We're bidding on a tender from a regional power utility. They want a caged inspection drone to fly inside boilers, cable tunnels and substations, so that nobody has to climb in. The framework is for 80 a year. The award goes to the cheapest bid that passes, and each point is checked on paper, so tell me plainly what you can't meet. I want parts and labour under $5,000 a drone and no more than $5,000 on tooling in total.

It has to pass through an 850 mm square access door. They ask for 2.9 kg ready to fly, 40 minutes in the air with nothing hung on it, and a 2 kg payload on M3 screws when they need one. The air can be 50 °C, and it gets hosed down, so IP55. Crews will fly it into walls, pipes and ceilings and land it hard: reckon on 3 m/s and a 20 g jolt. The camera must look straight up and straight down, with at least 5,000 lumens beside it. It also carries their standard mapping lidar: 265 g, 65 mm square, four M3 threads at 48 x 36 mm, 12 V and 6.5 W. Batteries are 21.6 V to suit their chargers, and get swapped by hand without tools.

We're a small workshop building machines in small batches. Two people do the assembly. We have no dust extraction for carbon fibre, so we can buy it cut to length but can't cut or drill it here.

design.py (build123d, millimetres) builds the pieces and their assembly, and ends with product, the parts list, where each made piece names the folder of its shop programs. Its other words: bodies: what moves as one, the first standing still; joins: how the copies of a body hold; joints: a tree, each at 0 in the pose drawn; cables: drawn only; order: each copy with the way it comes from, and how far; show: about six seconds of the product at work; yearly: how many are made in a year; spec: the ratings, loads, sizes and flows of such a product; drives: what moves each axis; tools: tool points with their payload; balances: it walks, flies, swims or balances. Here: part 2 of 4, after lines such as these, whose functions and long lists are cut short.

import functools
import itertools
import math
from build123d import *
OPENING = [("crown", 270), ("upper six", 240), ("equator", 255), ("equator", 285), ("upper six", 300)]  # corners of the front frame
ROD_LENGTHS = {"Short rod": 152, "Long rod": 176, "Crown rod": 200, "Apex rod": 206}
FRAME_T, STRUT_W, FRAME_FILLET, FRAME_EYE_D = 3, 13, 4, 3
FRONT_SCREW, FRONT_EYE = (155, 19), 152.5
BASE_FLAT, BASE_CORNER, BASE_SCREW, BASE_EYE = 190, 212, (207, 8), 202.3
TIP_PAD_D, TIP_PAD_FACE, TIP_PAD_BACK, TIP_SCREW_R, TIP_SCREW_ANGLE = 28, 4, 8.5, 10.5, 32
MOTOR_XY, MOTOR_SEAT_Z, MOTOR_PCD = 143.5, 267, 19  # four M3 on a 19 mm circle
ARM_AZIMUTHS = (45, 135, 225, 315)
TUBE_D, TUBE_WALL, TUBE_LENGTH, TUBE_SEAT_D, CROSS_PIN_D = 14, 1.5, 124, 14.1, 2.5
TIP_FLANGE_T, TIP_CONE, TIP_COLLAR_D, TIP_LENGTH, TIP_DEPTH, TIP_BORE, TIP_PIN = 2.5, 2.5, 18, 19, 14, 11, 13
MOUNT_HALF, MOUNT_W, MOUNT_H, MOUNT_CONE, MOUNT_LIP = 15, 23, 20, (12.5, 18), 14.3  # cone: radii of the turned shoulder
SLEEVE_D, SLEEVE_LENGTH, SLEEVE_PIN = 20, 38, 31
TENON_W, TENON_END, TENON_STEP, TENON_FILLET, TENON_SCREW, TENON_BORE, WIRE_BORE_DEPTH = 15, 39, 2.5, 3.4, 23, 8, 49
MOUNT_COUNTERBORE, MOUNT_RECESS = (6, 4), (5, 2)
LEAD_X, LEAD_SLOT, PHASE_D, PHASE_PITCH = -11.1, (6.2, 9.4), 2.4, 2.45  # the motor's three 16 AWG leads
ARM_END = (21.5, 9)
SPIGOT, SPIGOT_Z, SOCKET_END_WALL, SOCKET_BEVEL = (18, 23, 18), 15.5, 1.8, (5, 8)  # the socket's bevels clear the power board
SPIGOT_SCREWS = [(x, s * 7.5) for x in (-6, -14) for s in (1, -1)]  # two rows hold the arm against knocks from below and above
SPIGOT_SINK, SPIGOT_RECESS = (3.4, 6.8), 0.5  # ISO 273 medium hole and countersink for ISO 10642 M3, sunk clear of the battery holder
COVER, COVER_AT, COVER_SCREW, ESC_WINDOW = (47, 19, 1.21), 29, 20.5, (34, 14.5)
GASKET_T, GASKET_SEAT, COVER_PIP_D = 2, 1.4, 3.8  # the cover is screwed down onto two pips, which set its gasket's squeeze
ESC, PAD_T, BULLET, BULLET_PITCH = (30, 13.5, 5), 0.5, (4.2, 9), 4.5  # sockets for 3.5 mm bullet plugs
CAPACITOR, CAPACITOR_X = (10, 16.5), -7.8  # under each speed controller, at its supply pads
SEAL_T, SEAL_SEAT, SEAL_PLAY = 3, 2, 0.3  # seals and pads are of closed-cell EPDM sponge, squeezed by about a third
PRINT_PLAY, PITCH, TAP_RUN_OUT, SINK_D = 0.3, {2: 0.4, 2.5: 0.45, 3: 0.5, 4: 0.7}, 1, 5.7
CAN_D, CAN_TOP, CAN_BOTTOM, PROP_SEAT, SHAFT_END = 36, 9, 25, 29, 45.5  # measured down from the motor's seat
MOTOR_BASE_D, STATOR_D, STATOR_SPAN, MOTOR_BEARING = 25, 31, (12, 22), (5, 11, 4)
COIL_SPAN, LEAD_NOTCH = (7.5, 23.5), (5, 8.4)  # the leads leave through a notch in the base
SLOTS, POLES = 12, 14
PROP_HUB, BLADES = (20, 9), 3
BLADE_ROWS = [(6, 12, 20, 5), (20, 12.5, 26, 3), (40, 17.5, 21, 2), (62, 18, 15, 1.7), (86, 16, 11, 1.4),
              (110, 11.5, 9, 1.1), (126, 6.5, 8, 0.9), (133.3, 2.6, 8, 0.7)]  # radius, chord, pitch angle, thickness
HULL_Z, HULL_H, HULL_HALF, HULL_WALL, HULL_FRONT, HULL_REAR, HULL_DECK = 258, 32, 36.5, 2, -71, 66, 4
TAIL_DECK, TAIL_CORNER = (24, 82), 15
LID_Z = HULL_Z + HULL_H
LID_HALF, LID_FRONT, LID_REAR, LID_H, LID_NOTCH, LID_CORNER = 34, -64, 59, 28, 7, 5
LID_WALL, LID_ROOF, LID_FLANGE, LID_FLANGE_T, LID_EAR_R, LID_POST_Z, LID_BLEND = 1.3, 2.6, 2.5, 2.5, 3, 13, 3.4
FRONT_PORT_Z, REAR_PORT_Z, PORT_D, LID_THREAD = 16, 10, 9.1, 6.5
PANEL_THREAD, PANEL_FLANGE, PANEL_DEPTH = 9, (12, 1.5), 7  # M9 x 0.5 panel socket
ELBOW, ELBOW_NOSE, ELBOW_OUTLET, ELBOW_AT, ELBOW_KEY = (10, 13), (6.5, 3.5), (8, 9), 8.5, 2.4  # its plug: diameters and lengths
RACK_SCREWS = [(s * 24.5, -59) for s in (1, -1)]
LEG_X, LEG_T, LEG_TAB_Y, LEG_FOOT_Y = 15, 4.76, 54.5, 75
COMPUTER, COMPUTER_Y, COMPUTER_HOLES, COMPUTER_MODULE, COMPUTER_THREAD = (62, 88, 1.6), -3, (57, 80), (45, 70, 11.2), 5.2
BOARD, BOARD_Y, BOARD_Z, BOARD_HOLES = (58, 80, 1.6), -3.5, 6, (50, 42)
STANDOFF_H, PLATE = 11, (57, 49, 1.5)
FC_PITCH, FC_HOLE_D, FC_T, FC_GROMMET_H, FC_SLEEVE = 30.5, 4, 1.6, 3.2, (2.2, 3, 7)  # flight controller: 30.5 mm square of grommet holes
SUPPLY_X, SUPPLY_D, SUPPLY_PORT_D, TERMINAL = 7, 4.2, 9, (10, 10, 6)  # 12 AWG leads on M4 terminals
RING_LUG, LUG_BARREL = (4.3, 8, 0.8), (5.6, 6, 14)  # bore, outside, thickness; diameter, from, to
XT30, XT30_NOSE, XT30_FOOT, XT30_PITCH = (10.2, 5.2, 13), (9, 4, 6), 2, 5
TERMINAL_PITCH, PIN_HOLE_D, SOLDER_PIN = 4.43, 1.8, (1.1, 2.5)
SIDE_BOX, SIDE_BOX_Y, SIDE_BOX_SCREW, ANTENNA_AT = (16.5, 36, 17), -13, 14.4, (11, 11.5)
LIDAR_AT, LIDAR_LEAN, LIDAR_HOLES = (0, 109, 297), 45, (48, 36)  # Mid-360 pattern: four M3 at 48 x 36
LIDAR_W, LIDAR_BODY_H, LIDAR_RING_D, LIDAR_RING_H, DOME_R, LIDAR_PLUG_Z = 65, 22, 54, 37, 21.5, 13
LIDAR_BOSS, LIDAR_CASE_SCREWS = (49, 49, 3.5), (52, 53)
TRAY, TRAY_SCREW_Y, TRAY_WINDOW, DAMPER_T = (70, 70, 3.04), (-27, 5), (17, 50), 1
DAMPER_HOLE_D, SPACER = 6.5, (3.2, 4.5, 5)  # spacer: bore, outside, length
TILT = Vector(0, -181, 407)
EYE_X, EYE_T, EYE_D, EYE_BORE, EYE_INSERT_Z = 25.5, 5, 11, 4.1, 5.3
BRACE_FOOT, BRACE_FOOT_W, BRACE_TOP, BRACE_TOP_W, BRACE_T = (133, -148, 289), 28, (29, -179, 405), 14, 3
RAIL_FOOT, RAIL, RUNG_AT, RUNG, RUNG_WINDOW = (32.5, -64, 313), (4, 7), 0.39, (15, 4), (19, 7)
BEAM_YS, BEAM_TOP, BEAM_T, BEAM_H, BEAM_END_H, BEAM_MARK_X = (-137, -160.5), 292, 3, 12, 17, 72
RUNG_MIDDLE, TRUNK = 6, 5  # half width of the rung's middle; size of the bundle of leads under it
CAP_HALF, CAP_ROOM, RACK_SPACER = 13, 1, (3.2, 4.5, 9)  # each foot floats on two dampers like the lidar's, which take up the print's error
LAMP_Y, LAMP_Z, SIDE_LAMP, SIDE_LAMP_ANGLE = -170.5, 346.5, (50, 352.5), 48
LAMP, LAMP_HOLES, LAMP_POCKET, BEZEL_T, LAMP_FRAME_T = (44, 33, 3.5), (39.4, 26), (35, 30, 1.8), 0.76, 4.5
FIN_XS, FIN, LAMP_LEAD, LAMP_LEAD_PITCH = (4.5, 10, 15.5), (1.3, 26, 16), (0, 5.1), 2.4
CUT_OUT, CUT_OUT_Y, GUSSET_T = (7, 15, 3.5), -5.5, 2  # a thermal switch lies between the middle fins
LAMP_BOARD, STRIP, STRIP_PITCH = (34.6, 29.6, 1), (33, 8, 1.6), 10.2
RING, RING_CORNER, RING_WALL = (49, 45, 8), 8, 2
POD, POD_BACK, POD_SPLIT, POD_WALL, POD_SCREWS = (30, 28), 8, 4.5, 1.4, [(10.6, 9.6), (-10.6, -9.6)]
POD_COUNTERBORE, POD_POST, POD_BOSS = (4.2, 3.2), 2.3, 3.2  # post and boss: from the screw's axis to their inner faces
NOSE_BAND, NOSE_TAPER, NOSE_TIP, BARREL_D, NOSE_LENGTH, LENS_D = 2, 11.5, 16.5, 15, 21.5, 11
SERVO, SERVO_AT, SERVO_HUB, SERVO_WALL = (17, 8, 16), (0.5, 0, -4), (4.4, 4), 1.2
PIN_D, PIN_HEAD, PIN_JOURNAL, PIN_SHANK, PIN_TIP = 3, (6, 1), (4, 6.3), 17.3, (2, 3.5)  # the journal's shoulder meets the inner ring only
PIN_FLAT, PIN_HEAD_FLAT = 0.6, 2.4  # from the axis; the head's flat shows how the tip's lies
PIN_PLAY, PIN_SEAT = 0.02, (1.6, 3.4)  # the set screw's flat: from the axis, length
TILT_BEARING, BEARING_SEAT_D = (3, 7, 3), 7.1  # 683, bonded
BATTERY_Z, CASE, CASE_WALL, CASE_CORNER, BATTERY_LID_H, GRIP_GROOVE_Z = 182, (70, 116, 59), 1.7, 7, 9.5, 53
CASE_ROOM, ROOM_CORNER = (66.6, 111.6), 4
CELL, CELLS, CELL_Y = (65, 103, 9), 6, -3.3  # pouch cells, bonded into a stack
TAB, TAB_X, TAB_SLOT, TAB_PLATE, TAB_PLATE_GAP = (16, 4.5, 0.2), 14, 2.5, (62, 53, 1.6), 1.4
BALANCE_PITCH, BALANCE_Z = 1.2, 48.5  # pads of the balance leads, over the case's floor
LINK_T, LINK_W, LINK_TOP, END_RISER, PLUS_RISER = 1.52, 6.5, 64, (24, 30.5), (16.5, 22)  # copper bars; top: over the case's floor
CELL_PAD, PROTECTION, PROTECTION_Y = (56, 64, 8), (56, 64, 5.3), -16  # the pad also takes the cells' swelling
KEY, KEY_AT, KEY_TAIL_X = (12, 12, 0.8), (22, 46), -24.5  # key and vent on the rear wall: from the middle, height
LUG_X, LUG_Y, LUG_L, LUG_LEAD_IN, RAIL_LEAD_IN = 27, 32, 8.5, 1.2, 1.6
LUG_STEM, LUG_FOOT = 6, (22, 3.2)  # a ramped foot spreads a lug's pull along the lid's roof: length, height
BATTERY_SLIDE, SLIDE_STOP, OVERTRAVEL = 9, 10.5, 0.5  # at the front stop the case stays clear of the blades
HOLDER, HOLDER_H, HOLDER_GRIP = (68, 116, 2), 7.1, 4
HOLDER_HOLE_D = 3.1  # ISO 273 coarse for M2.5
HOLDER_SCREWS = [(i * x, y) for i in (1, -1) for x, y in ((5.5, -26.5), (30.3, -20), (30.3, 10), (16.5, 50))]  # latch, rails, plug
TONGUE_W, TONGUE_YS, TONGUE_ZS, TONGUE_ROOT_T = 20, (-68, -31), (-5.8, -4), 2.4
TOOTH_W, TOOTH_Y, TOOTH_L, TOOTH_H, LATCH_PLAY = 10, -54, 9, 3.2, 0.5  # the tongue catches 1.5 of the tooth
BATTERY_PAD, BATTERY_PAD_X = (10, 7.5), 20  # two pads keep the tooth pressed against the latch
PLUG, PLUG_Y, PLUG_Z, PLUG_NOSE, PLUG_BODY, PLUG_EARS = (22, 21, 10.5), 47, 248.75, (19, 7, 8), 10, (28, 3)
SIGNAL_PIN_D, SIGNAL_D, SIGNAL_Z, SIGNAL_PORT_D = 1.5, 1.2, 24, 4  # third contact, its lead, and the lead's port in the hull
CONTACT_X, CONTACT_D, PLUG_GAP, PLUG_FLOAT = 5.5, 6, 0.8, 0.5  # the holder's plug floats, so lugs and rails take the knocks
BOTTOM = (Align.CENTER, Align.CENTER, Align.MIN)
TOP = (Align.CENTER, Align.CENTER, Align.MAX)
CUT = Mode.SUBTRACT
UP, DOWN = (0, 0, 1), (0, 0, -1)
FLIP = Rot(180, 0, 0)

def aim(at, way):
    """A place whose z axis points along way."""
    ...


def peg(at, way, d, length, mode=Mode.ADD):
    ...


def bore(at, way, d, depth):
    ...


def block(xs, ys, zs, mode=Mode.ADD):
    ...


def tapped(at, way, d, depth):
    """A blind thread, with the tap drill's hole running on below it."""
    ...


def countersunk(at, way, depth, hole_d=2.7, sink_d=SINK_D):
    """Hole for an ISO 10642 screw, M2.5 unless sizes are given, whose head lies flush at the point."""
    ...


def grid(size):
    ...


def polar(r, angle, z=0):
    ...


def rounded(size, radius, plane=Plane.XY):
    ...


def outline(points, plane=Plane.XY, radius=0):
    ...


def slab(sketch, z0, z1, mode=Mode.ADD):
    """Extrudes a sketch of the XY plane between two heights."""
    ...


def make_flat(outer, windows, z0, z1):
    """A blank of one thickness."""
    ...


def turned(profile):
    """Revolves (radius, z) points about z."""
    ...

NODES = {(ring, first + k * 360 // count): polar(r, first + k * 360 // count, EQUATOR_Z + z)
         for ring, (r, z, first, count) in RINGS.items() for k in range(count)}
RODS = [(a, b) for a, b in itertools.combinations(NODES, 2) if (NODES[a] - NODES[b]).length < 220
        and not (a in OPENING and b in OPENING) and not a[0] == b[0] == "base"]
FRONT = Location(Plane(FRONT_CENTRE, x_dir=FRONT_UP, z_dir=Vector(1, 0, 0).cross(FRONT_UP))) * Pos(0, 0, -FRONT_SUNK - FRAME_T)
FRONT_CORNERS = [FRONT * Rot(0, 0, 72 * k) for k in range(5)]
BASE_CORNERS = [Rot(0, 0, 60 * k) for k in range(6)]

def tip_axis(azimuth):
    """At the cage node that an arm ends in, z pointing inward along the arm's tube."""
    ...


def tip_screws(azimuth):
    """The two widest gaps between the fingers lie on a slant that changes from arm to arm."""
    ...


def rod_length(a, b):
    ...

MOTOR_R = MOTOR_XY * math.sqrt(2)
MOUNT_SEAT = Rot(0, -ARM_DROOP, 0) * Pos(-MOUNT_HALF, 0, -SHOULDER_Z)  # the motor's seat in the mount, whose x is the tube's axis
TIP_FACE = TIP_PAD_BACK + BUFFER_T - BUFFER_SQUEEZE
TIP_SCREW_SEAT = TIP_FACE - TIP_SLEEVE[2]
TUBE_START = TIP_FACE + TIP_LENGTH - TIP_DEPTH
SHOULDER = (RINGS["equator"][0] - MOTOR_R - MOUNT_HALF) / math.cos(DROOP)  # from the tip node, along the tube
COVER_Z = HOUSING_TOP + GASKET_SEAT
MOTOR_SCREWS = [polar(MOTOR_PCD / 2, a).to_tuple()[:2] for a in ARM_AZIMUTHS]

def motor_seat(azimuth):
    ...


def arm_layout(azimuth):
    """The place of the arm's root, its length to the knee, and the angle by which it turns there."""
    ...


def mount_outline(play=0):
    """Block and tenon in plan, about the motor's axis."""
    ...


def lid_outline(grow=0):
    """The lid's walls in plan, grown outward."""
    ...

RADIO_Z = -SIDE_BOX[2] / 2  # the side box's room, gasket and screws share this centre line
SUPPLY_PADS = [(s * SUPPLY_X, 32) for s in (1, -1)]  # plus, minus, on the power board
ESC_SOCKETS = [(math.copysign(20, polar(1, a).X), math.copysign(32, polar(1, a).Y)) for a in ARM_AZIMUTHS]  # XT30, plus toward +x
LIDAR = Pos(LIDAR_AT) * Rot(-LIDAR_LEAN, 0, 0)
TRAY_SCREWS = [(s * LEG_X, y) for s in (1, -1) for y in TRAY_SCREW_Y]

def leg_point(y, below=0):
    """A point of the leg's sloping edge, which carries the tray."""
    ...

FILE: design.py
def leg_outlines():
    tab, gap = LEG_TAB_Y - LID_REAR - 3, LID_FLANGE + 0.7
    points = [(tab, LID_H), (gap, LID_H), (gap, 0), (TAIL_DECK[1] - LID_REAR, 0), leg_point(9.5, 9), leg_point(9.5), leg_point(-32),
              (gap + 5, LID_H + 2.5), (tab, LID_H + 2.5)]
    return outline(points, radius=0.6), outline([(gap + 4.8, 8), (gap + 22, 8), (gap + 4.8, 25)], radius=2.4)


def make_lidar_leg():
    outer, window = leg_outlines()
    with BuildPart() as part:
        add(make_flat(outer, [window], -LEG_T / 2, LEG_T / 2))
        bore((LEG_TAB_Y - LID_REAR, LID_H, 0), (0, 1, 0), 2.7, 3)
        bore((LEG_FOOT_Y - LID_REAR, 0, 0), (0, 1, 0), 2.5, 9)
        for y in TRAY_SCREW_Y:
            tapped(leg_point(y), Vector(leg_point(y, 1)) - Vector(leg_point(y)), 2.5, 6)
    return part.part


def tray_windows():
    return [rounded(TRAY_WINDOW, 3.5), *[Pos(s * 25, 0) * rounded((11, 25), 3.5) for s in (1, -1)]]


def make_lidar_tray():
    with BuildPart() as part:
        add(make_flat(rounded(TRAY, 3), tray_windows(), -TRAY[2], 0))
        with GridLocations(*LIDAR_HOLES, 2, 2):
            Hole(DAMPER_HOLE_D / 2)
        for x, y in TRAY_SCREWS:
            countersunk((x, y, 0), DOWN, TRAY[2])
    return part.part


# ================================================================ rack, lamps and camera
LAMPS = [Pos(x, LAMP_Y, z) * Rot(0, a, 0) * Rot(90, 0, 0) for x, z, a in
         ((0, LAMP_Z, 0), (*SIDE_LAMP, SIDE_LAMP_ANGLE), (-SIDE_LAMP[0], SIDE_LAMP[1], -SIDE_LAMP_ANGLE))]
RAIL_TOP = TILT + Vector(EYE_X + EYE_T / 2, 0, 0)
RUNG_CENTRE = Vector(0, RAIL_FOOT[1], RAIL_FOOT[2]) * (1 - RUNG_AT) + TILT * RUNG_AT
SLOPE = (TILT - Vector(0, *RAIL_FOOT[1:])).normalized()
LADDER = Plane(RUNG_CENTRE, x_dir=(1, 0, 0), z_dir=Vector(1, 0, 0).cross(-SLOPE))


def make_rack():
    """Braces, cross beams, ladder and lamp frames in one truss. Origin: the middle of the tilt axis."""
    home = Pos(-TILT)
    at = lambda *p: Vector(*p) - TILT
    seat, cap_top = Plane(home * motor_seat(315)), MOUNT_H + DAMPER_T + TRAY[2]
    rise = (Vector(BRACE_TOP) - Vector(BRACE_FOOT)).normalized()
    across = BRACE_T * math.hypot(rise.X, rise.Z) / rise.Z
    ladder = Plane(home * LADDER.location)
    lid_top = LID_Z + LID_H
    with BuildPart() as part:
        loft([rounded((across, w), 1, Plane(at(*p))) for p, w in ((BRACE_FOOT, BRACE_FOOT_W), (BRACE_TOP, BRACE_TOP_W))])
        for y in BEAM_YS:
            side = [(0, BEAM_TOP), (0, BEAM_TOP - BEAM_H), (BEAM_MARK_X, BEAM_TOP - BEAM_H), (MOTOR_XY - 4, BEAM_TOP - BEAM_END_H),
                    (MOTOR_XY - 4, MOTOR_SEAT_Z + cap_top), (BRACE_FOOT[0] - 4, BEAM_TOP)]
            extrude(outline(side, Plane(at(0, y, 0), x_dir=(1, 0, 0), z_dir=(0, -1, 0))), BEAM_T / 2, both=True)
        cap = [(-9.5, -CAP_HALF - 6), (11.5, -CAP_HALF - 4), (MOUNT_HALF + 1, -7), (MOUNT_HALF + 1, 7), (11, CAP_HALF), (-12, CAP_HALF), (-24, 0.5)]
        extrude(seat.offset(MOUNT_H + DAMPER_T) * outline(cap, radius=2), TRAY[2], dir=UP)
        extrude(seat.offset(-10) * mount_outline(play=CAP_ROOM), MOUNT_H + DAMPER_T + 10, dir=UP, mode=CUT)  # room for the mount and the arm
        with Locations(seat.location):
            block((-TENON_END, -MOUNT_HALF), (-ARM_END[0] / 2 - CAP_ROOM, ARM_END[0] / 2 + CAP_ROOM), (-10, MOUNT_H + DAMPER_T), CUT)
            block((-TENON_SCREW - 3.5, 3.5 - TENON_SCREW), (-CAP_HALF, CAP_HALF), (-10, MOUNT_H / 2 + 3.5), CUT)
        for k, (x, y) in enumerate(MOTOR_SCREWS):  # key holes and seats of dampers in turn
            top = seat.from_local_coords((x, y, cap_top))
            bore(top, DOWN, DAMPER_HOLE_D, TRAY[2])
            bore(top, UP, DAMPER_HOLE_D + 3 * (k % 2), 20)
        run = RAIL_TOP - Vector(RAIL_FOOT)
        with Locations(Plane(at(*RAIL_FOOT), x_dir=run.cross(ladder.z_dir), z_dir=run)):
            Box(*RAIL, run.length, align=BOTTOM)
        peg((EYE_X, 0, 0), (1, 0, 0), EYE_D, EYE_T)
        with Locations(ladder):
            block((0, 30), (-RUNG[0] / 2, RUNG[0] / 2), (-RUNG[1] / 2, RUNG[1] / 2))
            block((RUNG_MIDDLE, RUNG_MIDDLE + RUNG_WINDOW[0]), (-RUNG_WINDOW[1] / 2, RUNG_WINDOW[1] / 2), (-RUNG[1], RUNG[1]), CUT)
        saddle = [(LID_FRONT + 8.5, lid_top), (LID_FRONT + 8.5, lid_top + 2.5), (LID_FRONT + 1.5, lid_top + 2.5), (LID_FRONT - 3.5, lid_top - 1),
                  (LID_FRONT - 3.5, lid_top - 6), (LID_FRONT - 0.3, lid_top - 6), (LID_FRONT - 0.3, lid_top)]
        extrude(outline(saddle, Plane(at(0, 0, 0), x_dir=(0, 1, 0), z_dir=(1, 0, 0))), RAIL_FOOT[0] + 1.8, dir=(1, 0, 0))
        slab(home * lid_outline(0.3), LID_Z, lid_top, CUT)
        bore(at(*RACK_SCREWS[0], lid_top), UP, 2.8, 3)
        with Locations(home * LAMPS[1]):
            block((-LAMP[0] / 2 - 1, LAMP[0] / 2 + 1), (-LAMP[1] / 2, LAMP[1] / 2 + 3), (-LAMP_FRAME_T, 0))
        with Locations(home * LAMPS[0]):
            block((0, LAMP[0] / 2 + 3), (-LAMP[1] / 2, LAMP[1] / 2 + 2), (-LAMP_FRAME_T, 0))
        inner, low = LAMP[0] / 2 + 2, LAMP_Z - LAMP[1] / 2
        gusset = [(inner, low), (SIDE_LAMP[0], low), (inner, low + (SIDE_LAMP[0] - inner) * math.tan(math.radians(SIDE_LAMP_ANGLE)))]
        extrude(outline(gusset, Plane(at(0, LAMP_Y, 0), x_dir=(1, 0, 0), z_dir=(0, -1, 0))), GUSSET_T, dir=(0, 1, 0))
        for lamp in LAMPS[:2]:
            face = Plane(home * lamp)
            extrude(rounded((2 * FIN_XS[-1] + FIN[0] + 1, FIN[1] + 1), 0.5, face), LAMP_FRAME_T, dir=-face.z_dir, mode=CUT)
            for x, y in grid(LAMP_HOLES):
                bore(face.from_local_coords((x, y, 0)), -face.z_dir, 3, LAMP_FRAME_T)
        block((0, EYE_X), (-12, 12), (-12, 12), CUT)
        bore((EYE_X + EYE_T, 0, 0), (1, 0, 0), PIN_HEAD[0] + 1, 10)
        bore((EYE_X, 0, 0), (1, 0, 0), EYE_BORE, EYE_T)  # drilled to size after printing
        bore((EYE_X + EYE_T / 2, 0, 0), UP, 3, EYE_D)
        with Locations(at(BEAM_MARK_X, BEAM_YS[1] - BEAM_T / 2, BEAM_TOP - BEAM_H / 2)):
            Box(2, 1.2, BEAM_H - 4, mode=CUT)
        mirror(about=Plane.YZ)
    return part.part


def make_lamp_sink():
    with BuildPart() as part:
        slab(rounded(LAMP, 3), 0, LAMP[2])
        slab(rounded(LAMP_POCKET, 1.7), LAMP[2] - LAMP_POCKET[2], LAMP[2], CUT)
        with GridLocations(*LAMP_HOLES, 2, 2):
            Hole(1.1)
        with Locations(LAMP_LEAD):
            Hole(2.5)
        with Locations(*[(s * x, 0) for x in FIN_XS for s in (1, -1)]):
            Box(*FIN, align=TOP)
    return part.part


def make_lamp_board():
    with BuildPart() as part:
        slab(rounded(LAMP_BOARD, 1.7), 0, LAMP_BOARD[2])
    return part.part


def make_lamp_bezel():
    with BuildPart() as part:
        slab(rounded(LAMP, 3), 0, BEZEL_T)
        for k in (-1, 0, 1):
            slab(Pos(0, k * STRIP_PITCH) * rounded([v + 0.5 for v in STRIP], 0.5), 0, BEZEL_T, CUT)
        with GridLocations(*LAMP_HOLES, 2, 2):
            Hole(1.1)
    return part.part


def octagon(w, h, corner):
    quarter = [(w / 2, h / 2 - corner), (w / 2 - corner, h / 2)]
    half = quarter + [(-x, y) for x, y in reversed(quarter)]
    return outline(half + [(-x, -y) for x, y in half], Plane.XZ, 1)


def make_camera_cradle():
    """The guard ring and the rear half of the pod. Origin: the middle of the tilt axis."""
    with BuildPart() as part:
        extrude(octagon(*RING[:2], RING_CORNER), RING[2] / 2, both=True)
        extrude(octagon(RING[0] - 2 * RING_WALL, RING[1] - 2 * RING_WALL, RING_CORNER - 1.2), RING[2], both=True, mode=CUT)
        extrude(rounded(POD, 1.5, Plane.XZ.offset(POD_SPLIT)), POD_SPLIT + POD_BACK, dir=(0, 1, 0))
        for side in (1, -1):
            peg((side * RING[0] / 2, 0, 0), (-side, 0, 0), 9.6, 4.8)
            peg((side * RING[0] / 2, 0, 0), (-side, 0, 0), 6, (RING[0] - POD[0]) / 2 + 1)
        room = [v - 2 * POD_WALL for v in POD]
        extrude(rounded(room, 0.5, Plane.XZ.offset(POD_SPLIT)), POD_SPLIT + POD_BACK - POD_WALL, dir=(0, 1, 0), mode=CUT)
        with Locations(Vector(SERVO_AT) + Vector(0, SERVO[1] / 2, 0)):  # the servo's pocket; the pin centres it there while its silicone bed sets
            Box(SERVO[0] + PRINT_PLAY + 2 * SERVO_WALL, 2 * (POD_BACK - 1) - SERVO[1], SERVO[2] + PRINT_PLAY + 2 * SERVO_WALL)
        for x, z in POD_SCREWS:  # a post in the corner, which widens to a boss round the screw's head
            for half, front in ((POD_POST, -POD_SPLIT), (POD_BOSS, POD_BACK - POD_COUNTERBORE[1] - POD_WALL)):
                block((x - math.copysign(half, x), math.copysign(POD[0] / 2 - 1, x)), (front, POD_BACK - 1), (z - math.copysign(half, z), math.copysign(POD[1] / 2 - 1, z)))
            bore((x, POD_BACK, z), (0, -1, 0), 2.3, POD_BACK + POD_SPLIT)
            bore((x, POD_BACK, z), (0, -1, 0), *POD_COUNTERBORE)
        with Locations(SERVO_AT):
            Box(SERVO[0] + PRINT_PLAY, SERVO[1], SERVO[2] + PRINT_PLAY, mode=CUT)
        hub = SERVO_HUB[0] / 2 + 0.5
        block((0, room[0] / 2), (-hub, hub), (-hub, hub), CUT)
        for side in (1, -1):
            bore((side * RING[0] / 2, 0, 0), (-side, 0, 0), BEARING_SEAT_D, TILT_BEARING[2])  # drilled to size after printing
            with Locations(aim((side * (RING[0] / 2 - TILT_BEARING[2]), 0, 0), (-side, 0, 0))):
                Cone(BEARING_SEAT_D / 2, 1, 1.5, align=BOTTOM, mode=CUT)
            bore((side * RING[0] / 2, 0, 0), (-side, 0, 0), PIN_D + 0.4, RING[0] / 2 - POD[0] / 2 + POD_WALL)
        bore((0, POD_BACK, 7), (0, -1, 0), 3, POD_WALL)
    return part.part


def make_camera_nose():
    """Origin: the middle of its joint face, z forward."""
    with BuildPart() as part:
        slab(rounded(POD, 1.5), 0, NOSE_BAND)
        loft([rounded(POD, 1.5, Plane.XY.offset(NOSE_BAND)), rounded((NOSE_TIP, NOSE_TIP), 1.5, Plane.XY.offset(NOSE_BAND + NOSE_TAPER))])
        Cylinder(BARREL_D / 2, NOSE_LENGTH, align=BOTTOM)
        chamfer(part.faces().sort_by(Axis.Z)[-1].edges(), 0.4)
        block((-6.6, 6.6), (-6.6, 6.6), (0, 9), CUT)
        block((-3, 3), (0, 9), (0, 3), CUT)
        Hole((LENS_D + PRINT_PLAY) / 2)
        for x, y in POD_SCREWS:
            bore((x, y, 0), UP, 3, 3.8)
    return part.part


PIN_X = RING[0] / 2 + PIN_JOURNAL[1]  # under the head
PIN_SEAT_AT = PIN_X - EYE_X - EYE_T / 2


def make_pivot_pin():
    r, end = (PIN_D - PIN_PLAY) / 2, -PIN_SHANK - PIN_TIP[1]
    journal, shoulder = PIN_JOURNAL[0] / 2, -PIN_JOURNAL[1]
    with BuildPart() as part:
        turned([(0, PIN_HEAD[1]), (PIN_HEAD[0] / 2, PIN_HEAD[1]), (PIN_HEAD[0] / 2, 0), (journal, 0), (journal, shoulder), (r, shoulder),
                (r, 0.3 - PIN_SHANK), (r - 0.3, -PIN_SHANK), (PIN_TIP[0] / 2, -PIN_SHANK), (PIN_TIP[0] / 2, end + 0.3), (PIN_TIP[0] / 2 - 0.3, end), (0, end)])
        block((PIN_FLAT, PIN_D), (-PIN_D, PIN_D), (end, -PIN_SHANK), CUT)
        block((PIN_SEAT[0], PIN_D), (-PIN_D, PIN_D), (-PIN_SEAT_AT - PIN_SEAT[1] / 2, PIN_SEAT[1] / 2 - PIN_SEAT_AT), CUT)
        block((PIN_HEAD_FLAT, PIN_HEAD[0]), (-PIN_HEAD[0], PIN_HEAD[0]), (0, PIN_HEAD[1]), CUT)
    return part.part


# ================================================================ battery
BATTERY_LID_Z = BATTERY_Z + CASE[2]
BATTERY_TOP = BATTERY_LID_Z + BATTERY_LID_H
PACK_Z = BATTERY_Z + CASE_WALL
PROTECTION_Z = BATTERY_TOP - CASE_WALL - PROTECTION[2]
TAB_ZS = [(k + 0.5) * CELL[2] for k in range(CELLS)]  # over the case's floor
TAB_PLATE_Y = CELL_Y + CELL[1] / 2 + TAB_PLATE_GAP + TAB_PLATE[2]  # its rear face, on which the links lie
PACK_MIDDLE = CELLS * CELL[2] / 2
TAB_SLOTS = [(s * TAB_X, z - PACK_MIDDLE) for s in (1, -1) for z in TAB_ZS]
BALANCE_XS = [(k - CELLS / 2) * BALANCE_PITCH for k in range(CELLS + 1)]
PLUG_FACE = PLUG_Y - PLUG_GAP  # of the battery's plug
PLUG_TAIL = PLUG_FACE - PLUG_BODY - PLUG_NOSE[1]
HOLDER_EAR_Y = PLUG[1] - 4  # from the face of the holder's plug


def make_battery_case():
    with BuildPart() as part:
        slab(rounded(CASE, CASE_CORNER), 0, CASE[2])
        chamfer(part.faces().sort_by(Axis.Z)[0].edges(), 0.6)
        slab(rounded(CASE_ROOM, ROOM_CORNER), CASE_WALL, CASE[2], CUT)
        for side in (1, -1):  # finger grooves
            block((-CASE[0] / 2, CASE[0] / 2), (side * (CASE[1] / 2 - 1), side * CASE[1] / 2), (GRIP_GROOVE_Z - 1, GRIP_GROOVE_Z + 1), CUT)
        for x, d in ((KEY_TAIL_X, 3), (KEY_AT[0], 4)):  # for the key's tail and the vent
            bore((x, CASE[1] / 2, KEY_AT[1]), (0, -1, 0), d, 3)
    return part.part


def battery_lug():
    """On the lid's top, its head toward +x."""
    with BuildPart() as part:
        block((LUG_X - LUG_STEM, LUG_X), (-LUG_L / 2, LUG_L / 2), (-1, 5.1))
        block((LUG_X, LUG_X + 3), (-LUG_L / 2, LUG_L / 2), (2.5, 5.1))
        chamfer(part.faces().sort_by(Axis.Z)[-1].edges(), LUG_LEAD_IN)
        half = [(LUG_FOOT[0] / 2, -1), (LUG_FOOT[0] / 2, 0), (LUG_L / 2, LUG_FOOT[1])]
        extrude(outline(half + [(-y, z) for y, z in reversed(half)], Plane.YZ.offset(LUG_X)), LUG_STEM, dir=(-1, 0, 0))
    return part.part


def make_battery_lid():
    top, axis, play = BATTERY_LID_H, PLUG_Z - BATTERY_LID_Z, PRINT_PLAY / 2
    seat, half, boss = axis - PLUG[2] / 2, PLUG[0] / 2, PLUG_EARS[0] / 2 + 1.6
    edge, hood, ears = PROTECTION_Y + PROTECTION[1] / 2, CONTACT_X + SUPPLY_D / 2 + 0.5, PLUG_FACE - PLUG_BODY / 2
    floor, side_wall, lug = seat - PLUG_FLOAT - 0.6, half + PLUG_FLOAT + 0.7, battery_lug()
    mouth = [(side_wall, floor), (side_wall, top - 2.5), (side_wall + 2.5, top)]
    with BuildPart() as part:
        slab(rounded(CASE, CASE_CORNER), 0, top)
        chamfer(part.faces().sort_by(Axis.Z)[0].edges(), 0.8)
        slab(rounded([v - PRINT_PLAY for v in CASE_ROOM], ROOM_CORNER), -1.4, 0)
        slab(rounded([v - 3 for v in CASE_ROOM], ROOM_CORNER - 1.4), -1.4, top - CASE_WALL, CUT)
        block((-hood - CASE_WALL, hood + CASE_WALL), (edge - CASE_WALL, PLUG_TAIL), (top - 1, axis + PLUG[2] / 2 - 0.5))  # a hood over the leads
        block((-hood, hood), (edge, PLUG_TAIL), (0, axis + PLUG[2] / 2 - 0.5 - CASE_WALL), CUT)
        block((-boss, boss), (PLUG_TAIL - 2, CASE_ROOM[1] / 2 - 1), (0, top))
        block((-hood, hood), (PLUG_TAIL - 2, PLUG_TAIL), (top - 1, axis + PLUG[2] / 2 - 0.5))
        for width, ys, z in ((PLUG_NOSE[0], (PLUG_TAIL, PLUG_FACE), axis - PLUG_NOSE[2] / 2), (PLUG[0], (PLUG_FACE - PLUG_BODY, PLUG_FACE), seat),
                             (PLUG_EARS[0], (ears - PLUG_EARS[1] / 2, ears + PLUG_EARS[1] / 2), seat)):  # seats of the plug's sheath, body and ears
            block((-width / 2 - play, width / 2 + play), (ys[0] - play, ys[1] + play), (z, top + PLUG[2]), CUT)
        extrude(outline(mouth + [(-x, z) for x, z in reversed(mouth)], Plane.XZ.offset(-PLUG_FACE)), CASE[1], dir=(0, 1, 0), mode=CUT)  # room for the holder's plug
        extrude(outline([(CASE[1] / 2 - 1.5, floor), (CASE[1] / 2, floor - 0.4), (CASE[1] / 2, floor)], Plane.YZ), side_wall, both=True, mode=CUT)
        for side in (1, -1):
            bore((side * CONTACT_X, PLUG_TAIL, axis), (0, -1, 0), SUPPLY_D + 0.4, 2.5)
        bore((0, PLUG_TAIL, axis), (0, -1, 0), SIGNAL_D + 0.4, 2.5)
        with Locations(*[Pos(0, y, top) * Rot(0, 0, turn) for y in (LUG_Y, -LUG_Y) for turn in (0, 180)]):
            add(lug)
        tooth = [(TOOTH_Y, 0), (TOOTH_Y, TOOTH_H), (TOOTH_Y + 3.5, TOOTH_H), (TOOTH_Y + TOOTH_L, 0)]
        extrude(Pos(0, 0, top) * outline(tooth, Plane.YZ), TOOTH_W / 2, both=True)
    return part.part


def make_battery_holder():
    """Origin: on the hull's underside."""
    seat, low, rail = BATTERY_TOP - HULL_Z + 2.5, -HOLDER_H, LUG_X + 3 + PRINT_PLAY
    front, back, stop = -LUG_L / 2, LUG_L / 2 + OVERTRAVEL, -LUG_L / 2 - SLIDE_STOP  # from the middle of a lug
    ledge = [(front + 0.6, low), (back + 2.5, low), (back + 2.5, -1), (back, -1), (back, seat), (front + 1.8, seat), (front, seat - 0.7), (front, low + 0.6)]
    front_stop = [(stop - 2.5, low), (stop - LUG_LEAD_IN, low), (stop, low + LUG_LEAD_IN), (stop, -1), (stop - 2.5, -1)]
    floor, wall, tail = PLUG_Z - PLUG[2] / 2 - PLUG_FLOAT - HULL_Z, CASE[1] / 2 + SEAL_SEAT, PLUG_Y + PLUG[1]
    ears, wing = PLUG_Y + HOLDER_EAR_Y, BATTERY_PAD_X + BATTERY_PAD[0] / 2
    with BuildPart() as part:
        slab(rounded(HOLDER, 3), -HOLDER[2], 0)
        block((rail, HOLDER[0] / 2), (3 - HOLDER[1] / 2, HOLDER[1] / 2 - 3), (low, -1))
        for y in (LUG_Y, -LUG_Y):  # a lug rises between stop and ledge, where the rail has a lead-in, and slides back onto the ledge
            for profile in (ledge, front_stop):
                extrude(Pos(LUG_X + PRINT_PLAY, y) * outline(profile, Plane.YZ), 4, dir=(1, 0, 0))
            lead_in = [(rail, low), (rail + RAIL_LEAD_IN, low), (rail, low + RAIL_LEAD_IN)]
            extrude(outline(lead_in, Plane.XZ.offset(-y - stop + LUG_LEAD_IN)), front + 0.6 - stop + LUG_LEAD_IN, dir=(0, 1, 0), mode=CUT)
        mirror(about=Plane.YZ)
        slab(Pos(0, 6) * rounded((40, 50), 4), -HOLDER[2], 0, CUT)
        tip, root = TONGUE_YS  # the latch: a tongue whose window drops over the battery's tooth, and which a finger lifts at its tip
        block((-TONGUE_W / 2 - 0.5, TONGUE_W / 2 + 0.5), TONGUE_YS, (-HOLDER[2], 0), CUT)
        block((-TONGUE_W / 2, TONGUE_W / 2), (root, root + 9), (TONGUE_ZS[0], -1))
        block((-TONGUE_W / 2, TONGUE_W / 2), TONGUE_YS, TONGUE_ZS)
        block((-TONGUE_W / 2, TONGUE_W / 2), (TOOTH_Y, root), (TONGUE_ZS[0], TONGUE_ZS[0] + TONGUE_ROOT_T))
        block((-TOOTH_W / 2 - LATCH_PLAY, TOOTH_W / 2 + LATCH_PLAY), (TOOTH_Y, TOOTH_Y + TOOTH_L), (TONGUE_ZS[0], 0), CUT)
        block((-wing, wing), (HOLDER_SCREWS[3][1] + 4, wall), (-HOLDER_GRIP, 0))
        block((-wing, wing), (wall, wall + 2.5), (floor - 2, 0))  # carries the pads
        block((-PLUG_EARS[0] / 2 - 2.5, PLUG_EARS[0] / 2 + 2.5), (wall, tail), (floor - 2, 0))
        block((-PLUG[0] / 2 - PLUG_FLOAT, PLUG[0] / 2 + PLUG_FLOAT), (PLUG_Y - 1, tail), (floor, 0), CUT)  # the plug drops in from above, its ears between shoulders
        with Locations((0, ears, floor)):
            Box(PLUG_EARS[0] + 2 * PLUG_FLOAT, PLUG_EARS[1] + PRINT_PLAY, -floor, align=BOTTOM, mode=CUT)
        for x, y in HOLDER_SCREWS:
            peg((x, y, 0), DOWN, 7.2, -TONGUE_ZS[0])
            bore((x, y, 0), DOWN, HOLDER_HOLE_D, HOLDER_H)
            bore((x, y, -HOLDER_GRIP), DOWN, 5.3, HOLDER_H)
    return part.part


def make_battery_pad():
    with BuildPart() as part:
        slab(rounded(BATTERY_PAD, 1), 0, SEAL_T)
    return part.part


def make_tab_plate():
    """A circuit board: it carries the links and keeps them off the cells, whose tabs pass through its slots"""
    with BuildPart() as part:
        slab(rounded(TAB_PLATE, 2), 0, TAB_PLATE[2])
        with BuildSketch(), Locations(*TAB_SLOTS):
            SlotCenterToCenter(TAB[0], TAB_SLOT)
        extrude(amount=TAB_PLATE[2], mode=CUT)
    return part.part


def make_cell_link():
    """Lies between the tabs of two neighbouring cells"""
    with BuildPart() as part:
        slab(rounded((TAB[0], CELL[2] - TAB[2]), 0.8), 0, LINK_T)
    return part.part

def end_link(tab_z, riser):
    """A foot on the stack's first or last tab, and a riser for the lead."""
    foot, inner = tab_z + TAB[2] / 2, TAB_X - TAB[0] / 2
    with BuildPart() as part:
        points = [(inner, foot), (riser[1], foot), (riser[1], LINK_TOP), (riser[0], LINK_TOP), (riser[0], foot + LINK_W), (inner, foot + LINK_W)]
        slab(outline(points, radius=0.8), 0, LINK_T)
    return part.part


def make_end_link():
    return end_link(TAB_ZS[0], END_RISER)


def make_plus_link():
    return end_link(TAB_ZS[-1], PLUS_RISER)


def make_cell_pad():
    with BuildPart() as part:
        slab(rounded(CELL_PAD, 3), 0, CELL_PAD[2])
    return part.part


# ================================================================ bought parts
def make_motor_base():
    """z points from the motor's seat to its propeller, as in the other parts of the motor."""
    shaft, outer, width = MOTOR_BEARING
    with BuildPart() as part:
        turned([(outer / 2, 0), (MOTOR_BASE_D / 2, 0), (MOTOR_BASE_D / 2 + 1, 2), (MOTOR_BASE_D / 2 + 1, 5), (7, 5), (7, 23), (outer / 2, 23),
                (outer / 2, 23 - width), (4.5, 23 - width), (4.5, 2 + width), (outer / 2, 2 + width)])
        for x, y in MOTOR_SCREWS:
            bore((x, y, 0), UP, 3, 5)
        with Locations((LEAD_X - 0.2, 0)):
            Box(*LEAD_NOTCH, COIL_SPAN[0], align=BOTTOM, mode=CUT)
    return part.part


def make_motor_stator():
    low, high = STATOR_SPAN
    with BuildPart() as part:
        with BuildSketch(Plane.XY.offset(low)):
            Circle(STATOR_D / 2)
            Circle(STATOR_D / 2 - 1, mode=CUT)
            with PolarLocations(STATOR_D / 2, SLOTS, 180 / SLOTS):
                Rectangle(4, 1.6, mode=CUT)
            Circle(9)
        extrude(amount=high - low)
        with Locations((0, 0, COIL_SPAN[0])), PolarLocations(11.6, SLOTS):
            Box(6.4, 4, COIL_SPAN[1] - COIL_SPAN[0], align=BOTTOM)
        Hole(7)
    return part.part


def make_motor_bearing():
    shaft, outer, width = MOTOR_BEARING
    with BuildPart() as part:
        Cylinder(outer / 2, width, align=BOTTOM)
        Hole(shaft / 2 + 0.02)
    return part.part


def make_motor_bell():
    r, shaft = CAN_D / 2, MOTOR_BEARING[0] / 2
    with BuildPart() as part:
        turned([(0, 0.3), (3.6, 0.3), (3.6, 1.9), (shaft, 1.9), (shaft, 23.1), (4, 23.1), (4, 24.4), (r - 1, 24.4), (r - 1, CAN_TOP), (r, CAN_TOP), (r, CAN_BOTTOM),
                (r - 3, CAN_BOTTOM + 1.5), (13, CAN_BOTTOM + 1.5), (12, PROP_SEAT), (shaft, PROP_SEAT), (shaft, SHAFT_END), (0, SHAFT_END)])
        with Locations((0, 0, sum(STATOR_SPAN) / 2)), PolarLocations(r - 1.5, POLES):  # magnets
            Box(1.4, 5.4, STATOR_SPAN[1] - STATOR_SPAN[0])
        with Locations((0, 0, CAN_BOTTOM)), PolarLocations(13, 6):  # cooling holes
            Cylinder(2.6, 10, mode=CUT)
    return part.part


def make_propeller(hand):
    """hand 1 lifts when it turns anticlockwise, seen from above."""
    sections = []
    for r, chord, angle, thick in BLADE_ROWS:
        plane = Plane((r, 0, 1.5 * r / BLADE_ROWS[-1][0]), x_dir=Vector(0, 1, 0).rotate(Axis.X, -angle), z_dir=(1, 0, 0))
        with BuildSketch(plane) as section:
            Ellipse(chord / 2, thick / 2)
        sections.append(section.sketch)
    with BuildPart() as part:
        Cylinder(PROP_HUB[0] / 2, PROP_HUB[1])
        blade = loft(sections, mode=Mode.PRIVATE)
        with PolarLocations(0, BLADES):
            add(blade)
        Hole(MOTOR_BEARING[0] / 2 + 0.03)
        if hand == 1:
            mirror(about=Plane.XZ, mode=Mode.REPLACE)
    return part.part


def make_lidar():
    w = LIDAR_W / 2
    with BuildPart() as part:
        slab(rounded((LIDAR_W, LIDAR_W), 4), 0, LIDAR_BODY_H)
        chamfer(part.faces().sort_by(Axis.Z)[-1].edges(), 3)
        turned([(0, 1), (23.5, 1), (23.5, LIDAR_RING_H - 6), (LIDAR_RING_D / 2, LIDAR_RING_H - 3), (LIDAR_RING_D / 2, LIDAR_RING_H - 1), (DOME_R + 1, LIDAR_RING_H), (0, LIDAR_RING_H)])
        slab(rounded(LIDAR_BOSS, 9), LIDAR_BODY_H, LIDAR_BODY_H + LIDAR_BOSS[2])
        with Locations((0, 0, LIDAR_BODY_H)), GridLocations(*LIDAR_CASE_SCREWS, 2, 2):  # sunk screws of its case
            Cylinder(2.3, 2, align=TOP, mode=CUT)
            Cylinder(1.8, 2, align=TOP)
        with Locations((0, 0, 5)), GridLocations(LIDAR_W, 7, 2, 7):  # cooling slots
            Box(9, 4, LIDAR_BODY_H, align=BOTTOM, mode=CUT)
        peg((0, -w + 1, LIDAR_PLUG_Z), (0, -1, 0), 12, 4)  # M12 connector
        peg((0, -w + 1, LIDAR_PLUG_Z), (0, -1, 0), 9, 9)
        for x, y in grid(LIDAR_HOLES):
            bore((x, y, 0), UP, 3, 5)
    return part.part


def make_lidar_dome():
    with BuildPart() as part:
        Sphere(DOME_R, arc_size1=0, align=BOTTOM)
    return part.part


def make_computer():
    """A system module on its carrier board; z = 0 is the board's face on the lid's posts."""
    with BuildPart() as part:
        slab(rounded(COMPUTER, 2), -COMPUTER[2], 0)
        with GridLocations(*COMPUTER_HOLES, 2, 2):
            Hole(1.35)
        Box(*COMPUTER_MODULE, align=BOTTOM)
        with Locations((0, 0, -COMPUTER[2])):
            with Locations((0, 0)):
                Box(22, 42, 2.5, align=TOP)  # storage
            with GridLocations(16, 72, 3, 2):
                Box(11, 5, 4, align=TOP)  # sockets
    return part.part


def make_flight_controller():
    with BuildPart() as part:
        slab(rounded((38, 38), 3.5), 0, FC_T)
        with GridLocations(FC_PITCH, FC_PITCH, 2, 2):
            Hole(FC_HOLE_D / 2)
        Box(14, 14, 3, align=BOTTOM)
        with PolarLocations(16, 4):
            Box(5, 13, 4.5, align=BOTTOM)  # sockets
    return part.part


def make_speed_controller():
    """The motor's leads plug into three sockets under its outer end; its bulk capacitor stands under the inner end."""
    with BuildPart() as part:
        Box(*ESC, align=BOTTOM)
        peg((CAPACITOR_X, 0, 0), DOWN, *CAPACITOR)
        for k in (-1, 0, 1):
            peg((ESC[0] / 2, k * BULLET_PITCH, 0.2 - BULLET[0] / 2), (-1, 0, 0), *BULLET)
    return part.part


def xt30_nose(play=0):
    """Two cut corners key it."""
    x, y = XT30_NOSE[0] / 2 + play, XT30_NOSE[1] / 2 + play
    return outline([(x, -y), (x, y), (1.2 - x, y), (-x, y - 1.2), (-x, 1.2 - y), (1.2 - x, -y)])


def make_arm_socket():
    with BuildPart() as part:
        Box(*XT30[:2], XT30_FOOT, align=BOTTOM)
        slab(xt30_nose(), XT30_FOOT, XT30_FOOT + XT30_NOSE[2])
        with GridLocations(XT30_PITCH, 0, 2, 1):
            Cylinder(PIN_HOLE_D / 2 - 0.1, SOLDER_PIN[1], align=TOP)
    return part.part


def make_arm_plug():
    with BuildPart() as part:
        Box(*XT30, align=BOTTOM)
        slab(xt30_nose(0.02), 0, XT30_NOSE[2] + 0.2, CUT)
    return part.part


def make_supply_terminal():
    with BuildPart() as part:
        Box(*TERMINAL, align=BOTTOM)
        with GridLocations(TERMINAL_PITCH, TERMINAL_PITCH, 3, 3):
            Box(SOLDER_PIN[0], *SOLDER_PIN, align=TOP)
        Hole(2)
    return part.part


def make_ring_lug():
    (hole, ring, t), (barrel, start, end) = RING_LUG, LUG_BARREL
    with BuildPart() as part:
        Cylinder(ring / 2, t, align=BOTTOM)
        block((-2, 2), (0, start + 1), (0, t))
        Hole(hole / 2)
        peg((0, start, barrel / 2 + 0.02), (0, 1, 0), barrel, end - start)
    return part.part


def make_panel_socket():
    """z = 0 is the outer face of the lid's wall; the flange has a sealing ring."""
    r, mouth = PANEL_THREAD / 2, ELBOW_NOSE[0] / 2 + 0.02
    with BuildPart() as part:
        turned([(0, -PANEL_DEPTH), (r, -PANEL_DEPTH), (r, 0), (PANEL_FLANGE[0] / 2, 0), (PANEL_FLANGE[0] / 2, PANEL_FLANGE[1]), (mouth + 0.4, PANEL_FLANGE[1]),
                (mouth, PANEL_FLANGE[1] - 0.4), (mouth, -ELBOW_NOSE[1]), (0, -ELBOW_NOSE[1])])
        block((ELBOW_KEY + 0.02, mouth), (-2.5, 2.5), (-ELBOW_NOSE[1], 0))
    return part.part


def make_elbow_plug():
    """Its leads leave along x."""
    r, nose = ELBOW[0] / 2, ELBOW_NOSE[0] / 2
    with BuildPart() as part:
        turned([(0, -ELBOW_NOSE[1]), (nose, -ELBOW_NOSE[1]), (nose, PANEL_FLANGE[1]), (r, PANEL_FLANGE[1]), (r, ELBOW[1] - 0.4), (r - 0.4, ELBOW[1]), (0, ELBOW[1])])
        block((ELBOW_KEY, r), (-r, r), (-ELBOW_NOSE[1], 0.2), CUT)
        peg((0, 0, ELBOW_AT), (1, 0, 0), *ELBOW_OUTLET)
    return part.part


def make_box(size):
    with BuildPart() as part:
        Box(*size, align=BOTTOM)
    return part.part


def make_ring(bore_d, outer_d, height):
    with BuildPart() as part:
        Cylinder(outer_d / 2, height, align=BOTTOM)
        Hole(bore_d / 2)
    return part.part


def make_grommet(bore_d, hole_d, wall):
    """z = 0 is the outer face of the wall."""
    r, lip = hole_d / 2, hole_d / 2 + 1
    with BuildPart() as part:
        turned([(bore_d / 2, 1.5), (lip, 1.5), (lip, 0), (r, 0), (r, -wall), (lip - 0.4, -wall), (lip - 0.8, -wall - 1), (bore_d / 2, -wall - 1)])
    return part.part


def damper(sleeve_d, hole_d, flange, wall, length):
    """A grommet round a sleeve, with a flange on each side of the wall; z = 0 is the sleeve's upper end, and each flange is squeezed by 0.15."""
    r, lip, under = hole_d / 2, hole_d / 2 + 1.2, -flange - wall
    with BuildPart() as part:
        turned([(sleeve_d / 2, 0.15), (lip, 0.15), (lip, -flange), (r, -flange), (r, under), (lip, under), (lip, -length - 0.15), (sleeve_d / 2, -length - 0.15)])
    return part.part


def make_lidar_damper():
    return damper(SPACER[1], DAMPER_HOLE_D, DAMPER_T, TRAY[2], SPACER[2])


def make_controller_grommet():
    return damper(FC_SLEEVE[1], FC_HOLE_D, FC_SLEEVE[2] - FC_GROMMET_H - FC_T, FC_T, FC_SLEEVE[2])


def make_spring_pin(length):
    with BuildPart() as part:
        Cylinder(CROSS_PIN_D / 2 + 0.03, length, align=BOTTOM)
        Hole(CROSS_PIN_D / 2 - 0.47)
        block((0, CROSS_PIN_D), (-0.15, 0.15), (0, length), CUT)
    return part.part


def make_cable_tie():
    """Round the middle of the rung and the leads under it."""
    half = [(RUNG_MIDDLE, RUNG[1] / 2), (RUNG_MIDDLE, -RUNG[1] / 2), (TRUNK / 2, -RUNG[1] / 2 - TRUNK)]
    inner = outline(half + [(-x, z) for x, z in reversed(half)], Plane.XZ)
    with BuildPart() as part:
        extrude(offset(inner, 0.9, mode=Mode.PRIVATE), 1.25, both=True)
        block((-2.2, 2.2), (-2.2, 2.2), (-RUNG[1] / 2 - TRUNK - 3.5, -RUNG[1] / 2 - TRUNK - 0.3))
        extrude(inner, 1.25, both=True, mode=CUT)
    return part.part


def make_stud(head_d, head_h, stem_d, stem_l):
    with BuildPart() as part:
        Cylinder(head_d / 2, head_h, align=BOTTOM)
        fillet(part.faces().sort_by(Axis.Z)[-1].edges(), 0.8)
        Cylinder(stem_d / 2, stem_l, align=TOP)
    return part.part


def make_standoff():
    with BuildPart() as part:
        with BuildSketch():
            RegularPolygon(2.5, 6, major_radius=False)
        extrude(amount=STANDOFF_H)
        Cylinder(1.25, 5.6, align=TOP)
        bore((0, 0, STANDOFF_H), DOWN, 2.5, 6)
    return part.part


def make_servo():
    with BuildPart() as part:
        with Locations(SERVO_AT):
            Box(*SERVO)
        bore((SERVO_AT[0] + SERVO[0] / 2, 0, 0), (-1, 0, 0), SERVO_HUB[0] + 0.06, 4)
    return part.part


def make_servo_output():
    face = SERVO_AT[0] + SERVO[0] / 2
    with BuildPart() as part:
        peg((face - 3.95, 0, 0), (1, 0, 0), SERVO_HUB[0], SERVO_HUB[1] + 3.95)
        with BuildSketch(Plane((face, 0, 0), x_dir=UP, z_dir=(1, 0, 0))):  # D-shaped bore
            Circle(PIN_TIP[0] / 2 + 0.02)
            with Locations((PIN_FLAT + 0.02, 0)):
                Rectangle(PIN_D, PIN_D, align=(Align.MIN, Align.CENTER), mode=CUT)
        extrude(amount=SERVO_HUB[1], mode=CUT)
        with Locations(aim((face + SERVO_HUB[1], 0, 0), (-1, 0, 0))):  # lead-in
            Cone(PIN_TIP[0] / 2 + 0.5, PIN_FLAT - 0.1, 1, align=BOTTOM, mode=CUT)
    return part.part


def make_camera_module():
    with BuildPart() as part:
        Box(13, 13, 8, align=TOP)
        turned([(0, 0), (LENS_D / 2, 0), (LENS_D / 2, 11.8), (4.2, 11.8), (3.8, 11), (2.4, 11.5), (0, 11.8)])
    return part.part


def make_cell():
    with BuildPart() as part:
        slab(rounded(CELL, 2), -CELL[2] / 2, CELL[2] / 2)
        with Locations(*[(s * TAB_X, (CELL[1] + TAB[1]) / 2) for s in (1, -1)]):
            Box(*TAB)
    return part.part


def plug_body(ys, ears):
    block((-PLUG[0] / 2, PLUG[0] / 2), ys, (-PLUG[2] / 2, PLUG[2] / 2))
    with Locations((0, ears)):
        Box(*PLUG_EARS, PLUG[2])


def make_battery_plug():
    """Behind the body, a sheath covers the solder cups."""
    with BuildPart() as part:
        plug_body((-PLUG_BODY, 0), -PLUG_BODY / 2)
        block((-PLUG_NOSE[0] / 2, PLUG_NOSE[0] / 2), (PLUG_TAIL - PLUG_FACE, PLUG_NOSE[1]), (-PLUG_NOSE[2] / 2, PLUG_NOSE[2] / 2))
        chamfer(part.faces().sort_by(Axis.Y)[-1].edges(), 0.8)
        for side in (1, -1):
            bore((side * CONTACT_X, PLUG_NOSE[1], 0), (0, -1, 0), CONTACT_D, PLUG_NOSE[1])
        bore((0, PLUG_NOSE[1], 0), (0, -1, 0), SIGNAL_PIN_D, PLUG_NOSE[1])
    return part.part


def make_holder_plug():
    with BuildPart() as part:
        plug_body((0, PLUG[1]), HOLDER_EAR_Y)
        block((-PLUG_NOSE[0] / 2 - 0.1, PLUG_NOSE[0] / 2 + 0.1), (0, PLUG_NOSE[1]), (-PLUG_NOSE[2] / 2 - 0.1, PLUG_NOSE[2] / 2 + 0.1), CUT)
        chamfer(part.faces().sort_by(Axis.Y)[0].inner_wires()[0].edges(), 0.6)
        for side in (1, -1):
            peg((side * CONTACT_X, 1, 0), (0, 1, 0), CONTACT_D, PLUG_NOSE[1])
        peg((0, 1, 0), (0, 1, 0), SIGNAL_PIN_D, PLUG_NOSE[1])
    return part.part


@functools.cache
def make_screw(standard, d, length):
    """The origin is the middle of the face that bears on the work; the shank points to -z."""
    key = {2: 1.5, 2.2: 1.5, 2.5: 2, 3: 2.5, 4: 3}[d]
    head, height = {"ISO4762": ({2: 3.8, 2.5: 4.5, 3: 5.5}.get(d), d), "ISO7380": (1.9 * d, 0.55 * d), "TAPPING": (4.2, 1.8), "ISO10642": (2.24 * d, 0), "ISO4026": (d, 0)}[standard]
    top = {"ISO4762": [(head / 2, 0), (head / 2, 0.9 * height), (0.45 * head, height), (0, height)],
           "ISO7380": [(head / 2, 0), (head / 2, 0.2), (0.4 * head, 0.65 * height), (0.22 * head, height), (0, height)],
           "TAPPING": [(head / 2, 0), (head / 2, 1), (1.4, height), (0, height)], "ISO10642": [(head / 2, 0), (0, 0)], "ISO4026": [(0, 0)]}[standard]
    neck = -0.62 * d if standard == "ISO10642" else 0
    with BuildPart() as part:
        turned([(0, -length), (0.38 * d, -length), (d / 2, 0.12 * d - length), (d / 2, neck), *top])
        with BuildSketch(Plane.XY.offset(height)):
            RegularPolygon(key / 2 * {"ISO4762": 1, "ISO4026": 0.6}.get(standard, 0.75), 6, major_radius=False)
        extrude(amount=-0.45 * d, mode=CUT)
    return part.part


@functools.cache
def make_insert(d, length):
    with BuildPart() as part:
        Cylinder((d + 1) / 2, length, align=TOP)
        Hole(d / 2)
    return part.part


def make_nut(d, flats, height, collar):
    with BuildPart() as part:
        with BuildSketch():
            RegularPolygon(flats / 2, 6, major_radius=False)
        extrude(amount=height)
        Cylinder(flats / 2 - 0.3, height + collar, align=BOTTOM)
        Hole(d / 2)
    return part.part


# ================================================================ where each copy stands
def nodes_of(*rings, first=None):
    return [n for n in NODES if n[0] in rings and n not in OPENING and not (n[0] == "equator" and (n[1] in ARM_AZIMUTHS or n[1] % 60 != first))]


def node_place(node, first):
    """The lower rings are the upper ones turned over about the equator node at 15 degrees."""
    over = node[0].startswith("lower")
    return Pos(NODES[node]) * (Rot(0, 0, node[1] + first) * FLIP if over else Rot(0, 0, node[1] - first))


NODE_KINDS = {  # its nodes, and the azimuth at which the piece is drawn
    "Apex node": (nodes_of("apex"), 0), "Crown node": (nodes_of("crown"), 30), "Base node": (nodes_of("base"), 0),
    "Six-way node": (nodes_of("upper six", "lower six"), 0), "Five-way node": (nodes_of("upper five", "lower five"), 30),
    "Equator node left": (nodes_of("equator", first=15), 15), "Equator node right": (nodes_of("equator", first=45), 45),
    "Tip node left": ([("equator", 135), ("equator", 315)], 135), "Tip node right": ([("equator", 45), ("equator", 225)], 45),
    **{f"Frame node {where}": ([n], n[1]) for where, n in zip(("top", "upper right", "lower right", "lower left", "upper left"), OPENING)}}
ROD_KINDS = {name: [rod for rod in RODS if rod_length(*rod) == length] for name, length in ROD_LENGTHS.items()}
ARMS = ["Rear left arm", "Rear right arm", "Front right arm", "Front left arm"]
ROOTS, SEATS, TIPS = ([f(a) for a in ARM_AZIMUTHS] for f in (lambda a: arm_layout(a)[0], motor_seat, tip_axis))
MOTORS = [seat * FLIP for seat in SEATS]
PROPS = [Pos(polar(MOTOR_R, a, MOTOR_SEAT_Z - PROP_SEAT - PROP_HUB[1] / 2)) * Rot(0, 0, 90 if a < 180 else 270) for a in ARM_AZIMUTHS]
COVERS = [root * Pos(COVER_AT, 0, COVER_Z) for root in ROOTS]
HULL, LID, CAMERA = Pos(0, 0, HULL_Z), Pos(0, 0, LID_Z), Pos(TILT)
POWER = HULL * Pos(0, BOARD_Y, BOARD_Z)
CHASSIS = POWER * Pos(0, 0, BOARD[2] + STANDOFF_H)
FLIGHT = CHASSIS * Pos(0, 0, PLATE[2] + FC_GROMMET_H)
SIDE = LID * Pos(-HULL_HALF, SIDE_BOX_Y, 0)
NOSE = CAMERA * Pos(0, -POD_SPLIT, 0) * Rot(90, 0, 0)
PIVOTS = [Location(Plane(TILT, x_dir=UP, z_dir=(s, 0, 0))) for s in (1, -1)]
SIDES = (1, -1)
FC_HOLES = grid((FC_PITCH, FC_PITCH))
FC_POSTS = [CHASSIS * Pos(*p, PLATE[2]) for p in FC_HOLES]
TERMINALS, ARM_SOCKETS = ([POWER * Pos(*p, BOARD[2]) for p in places] for places in (SUPPLY_PADS, ESC_SOCKETS))
PORTS = [LID * Location(Plane((0, y, z), x_dir=UP, z_dir=(0, y, 0))) for y, z in ((LID_FRONT, FRONT_PORT_Z), (LID_REAR, REAR_PORT_Z))]
TIP_SEATS = [p * Pos(0, 0, TIP_SCREW_SEAT) * FLIP for a in ARM_AZIMUTHS for p in tip_screws(a)]
ARM_SCREWS = [root * Pos(*p, SPIGOT_RECESS) * FLIP for root in ROOTS for p in SPIGOT_SCREWS]
FRONT_SCREWS = [corner * Pos(FRONT_SCREW[0], s * FRONT_SCREW[1]) for corner in FRONT_CORNERS for s in SIDES]
BASE_SCREWS = [corner * Pos(BASE_SCREW[0], s * BASE_SCREW[1]) * FLIP for corner in BASE_CORNERS for s in SIDES]
BOX_SCREWS = [SIDE * aim((0, s * SIDE_BOX_SCREW, RADIO_Z), (-1, 0, 0)) for s in SIDES]
LIDAR_FEET = [LIDAR * Pos(p) for p in grid(LIDAR_HOLES)]
MOTOR_HOLES = [(k, seat * Pos(*p, MOUNT_H - MOUNT_COUNTERBORE[1]), k > 1 and (i + k) % 2 == 0) for k, seat in enumerate(SEATS) for i, p in enumerate(MOTOR_SCREWS)]
PLAIN_HOLES = [(k, place) for k, place, shared in MOTOR_HOLES if not shared]
RACK_HOLES = [place for _, place, shared in MOTOR_HOLES if shared]  # two screws of each front motor also hold the rack, through spacers
LINKS = [(-(-1) ** k * TAB_X, (k + 1) * CELL[2]) for k in range(CELLS - 1)]  # every other cell lies upside down


def on_tab_plate(x=0, z=0):
    return Pos(x, TAB_PLATE_Y + LINK_T, PACK_Z + z) * Location(Plane.XZ)


def raised(places, z):
    return [p * Pos(0, 0, z) for p in places]


PLACES = {
    **{name: [node_place(n, first) for n in nodes] for name, (nodes, first) in NODE_KINDS.items()},
    **{name: [aim((NODES[a] + NODES[b]) / 2, NODES[b] - NODES[a]) for a, b in rods] for name, rods in ROD_KINDS.items()},
    "Front frame": [FRONT], "Frame insert": FRONT_SCREWS, "Frame screw": raised(FRONT_SCREWS, FRAME_T),
    "Base frame": [Pos()], "Base insert": raised(BASE_SCREWS, -FRAME_T), "Base screw": BASE_SCREWS,
    **{name: [root] for name, root in zip(ARMS, ROOTS)},
    "Arm insert": raised(ARM_SCREWS, SPIGOT[2] / 2 - SPIGOT_Z), "Arm screw": ARM_SCREWS,
    "Arm grommet": [root * Location(Plane((-SPIGOT[0], 0, SPIGOT_Z), x_dir=(0, -1, 0), z_dir=(-1, 0, 0))) for root in ROOTS],
    "Cover gasket": raised(COVERS, -GASKET_SEAT), "Lead seal": [seat * Pos(LEAD_X, 0) * FLIP * Pos(0, 0, -SEAL_T) for seat in SEATS],
    "Arm cover": COVERS, "Cover screw": [c * Pos(s * COVER_SCREW, 0, COVER[2]) for c in COVERS for s in SIDES],
    "Controller pad": raised(COVERS, -PAD_T), "Speed controller": raised(COVERS, -PAD_T - ESC[2]),
    "Motor mount": [seat * MOUNT_SEAT.inverse() for seat in SEATS],
    "Tenon screw": [seat * aim((-TENON_SCREW, s * ARM_END[0] / 2, MOUNT_H / 2), (0, s, 0)) for seat in SEATS for s in SIDES],
    "Arm tube": raised(TIPS, TUBE_START), "Tip fitting": raised(TIPS, TIP_FACE),
    "Sleeve pin": [tip * aim((0, -SLEEVE_D / 2, SHOULDER - SLEEVE_PIN), (0, 1, 0)) for tip in TIPS],
    "Collar pin": [tip * aim((0, -TIP_COLLAR_D / 2, TIP_FACE + TIP_PIN), (0, 1, 0)) for tip in TIPS],
    "Buffer": [tip_screws(a)[0] * Pos(-TIP_SCREW_R, 0, TIP_PAD_BACK) for a in ARM_AZIMUTHS],
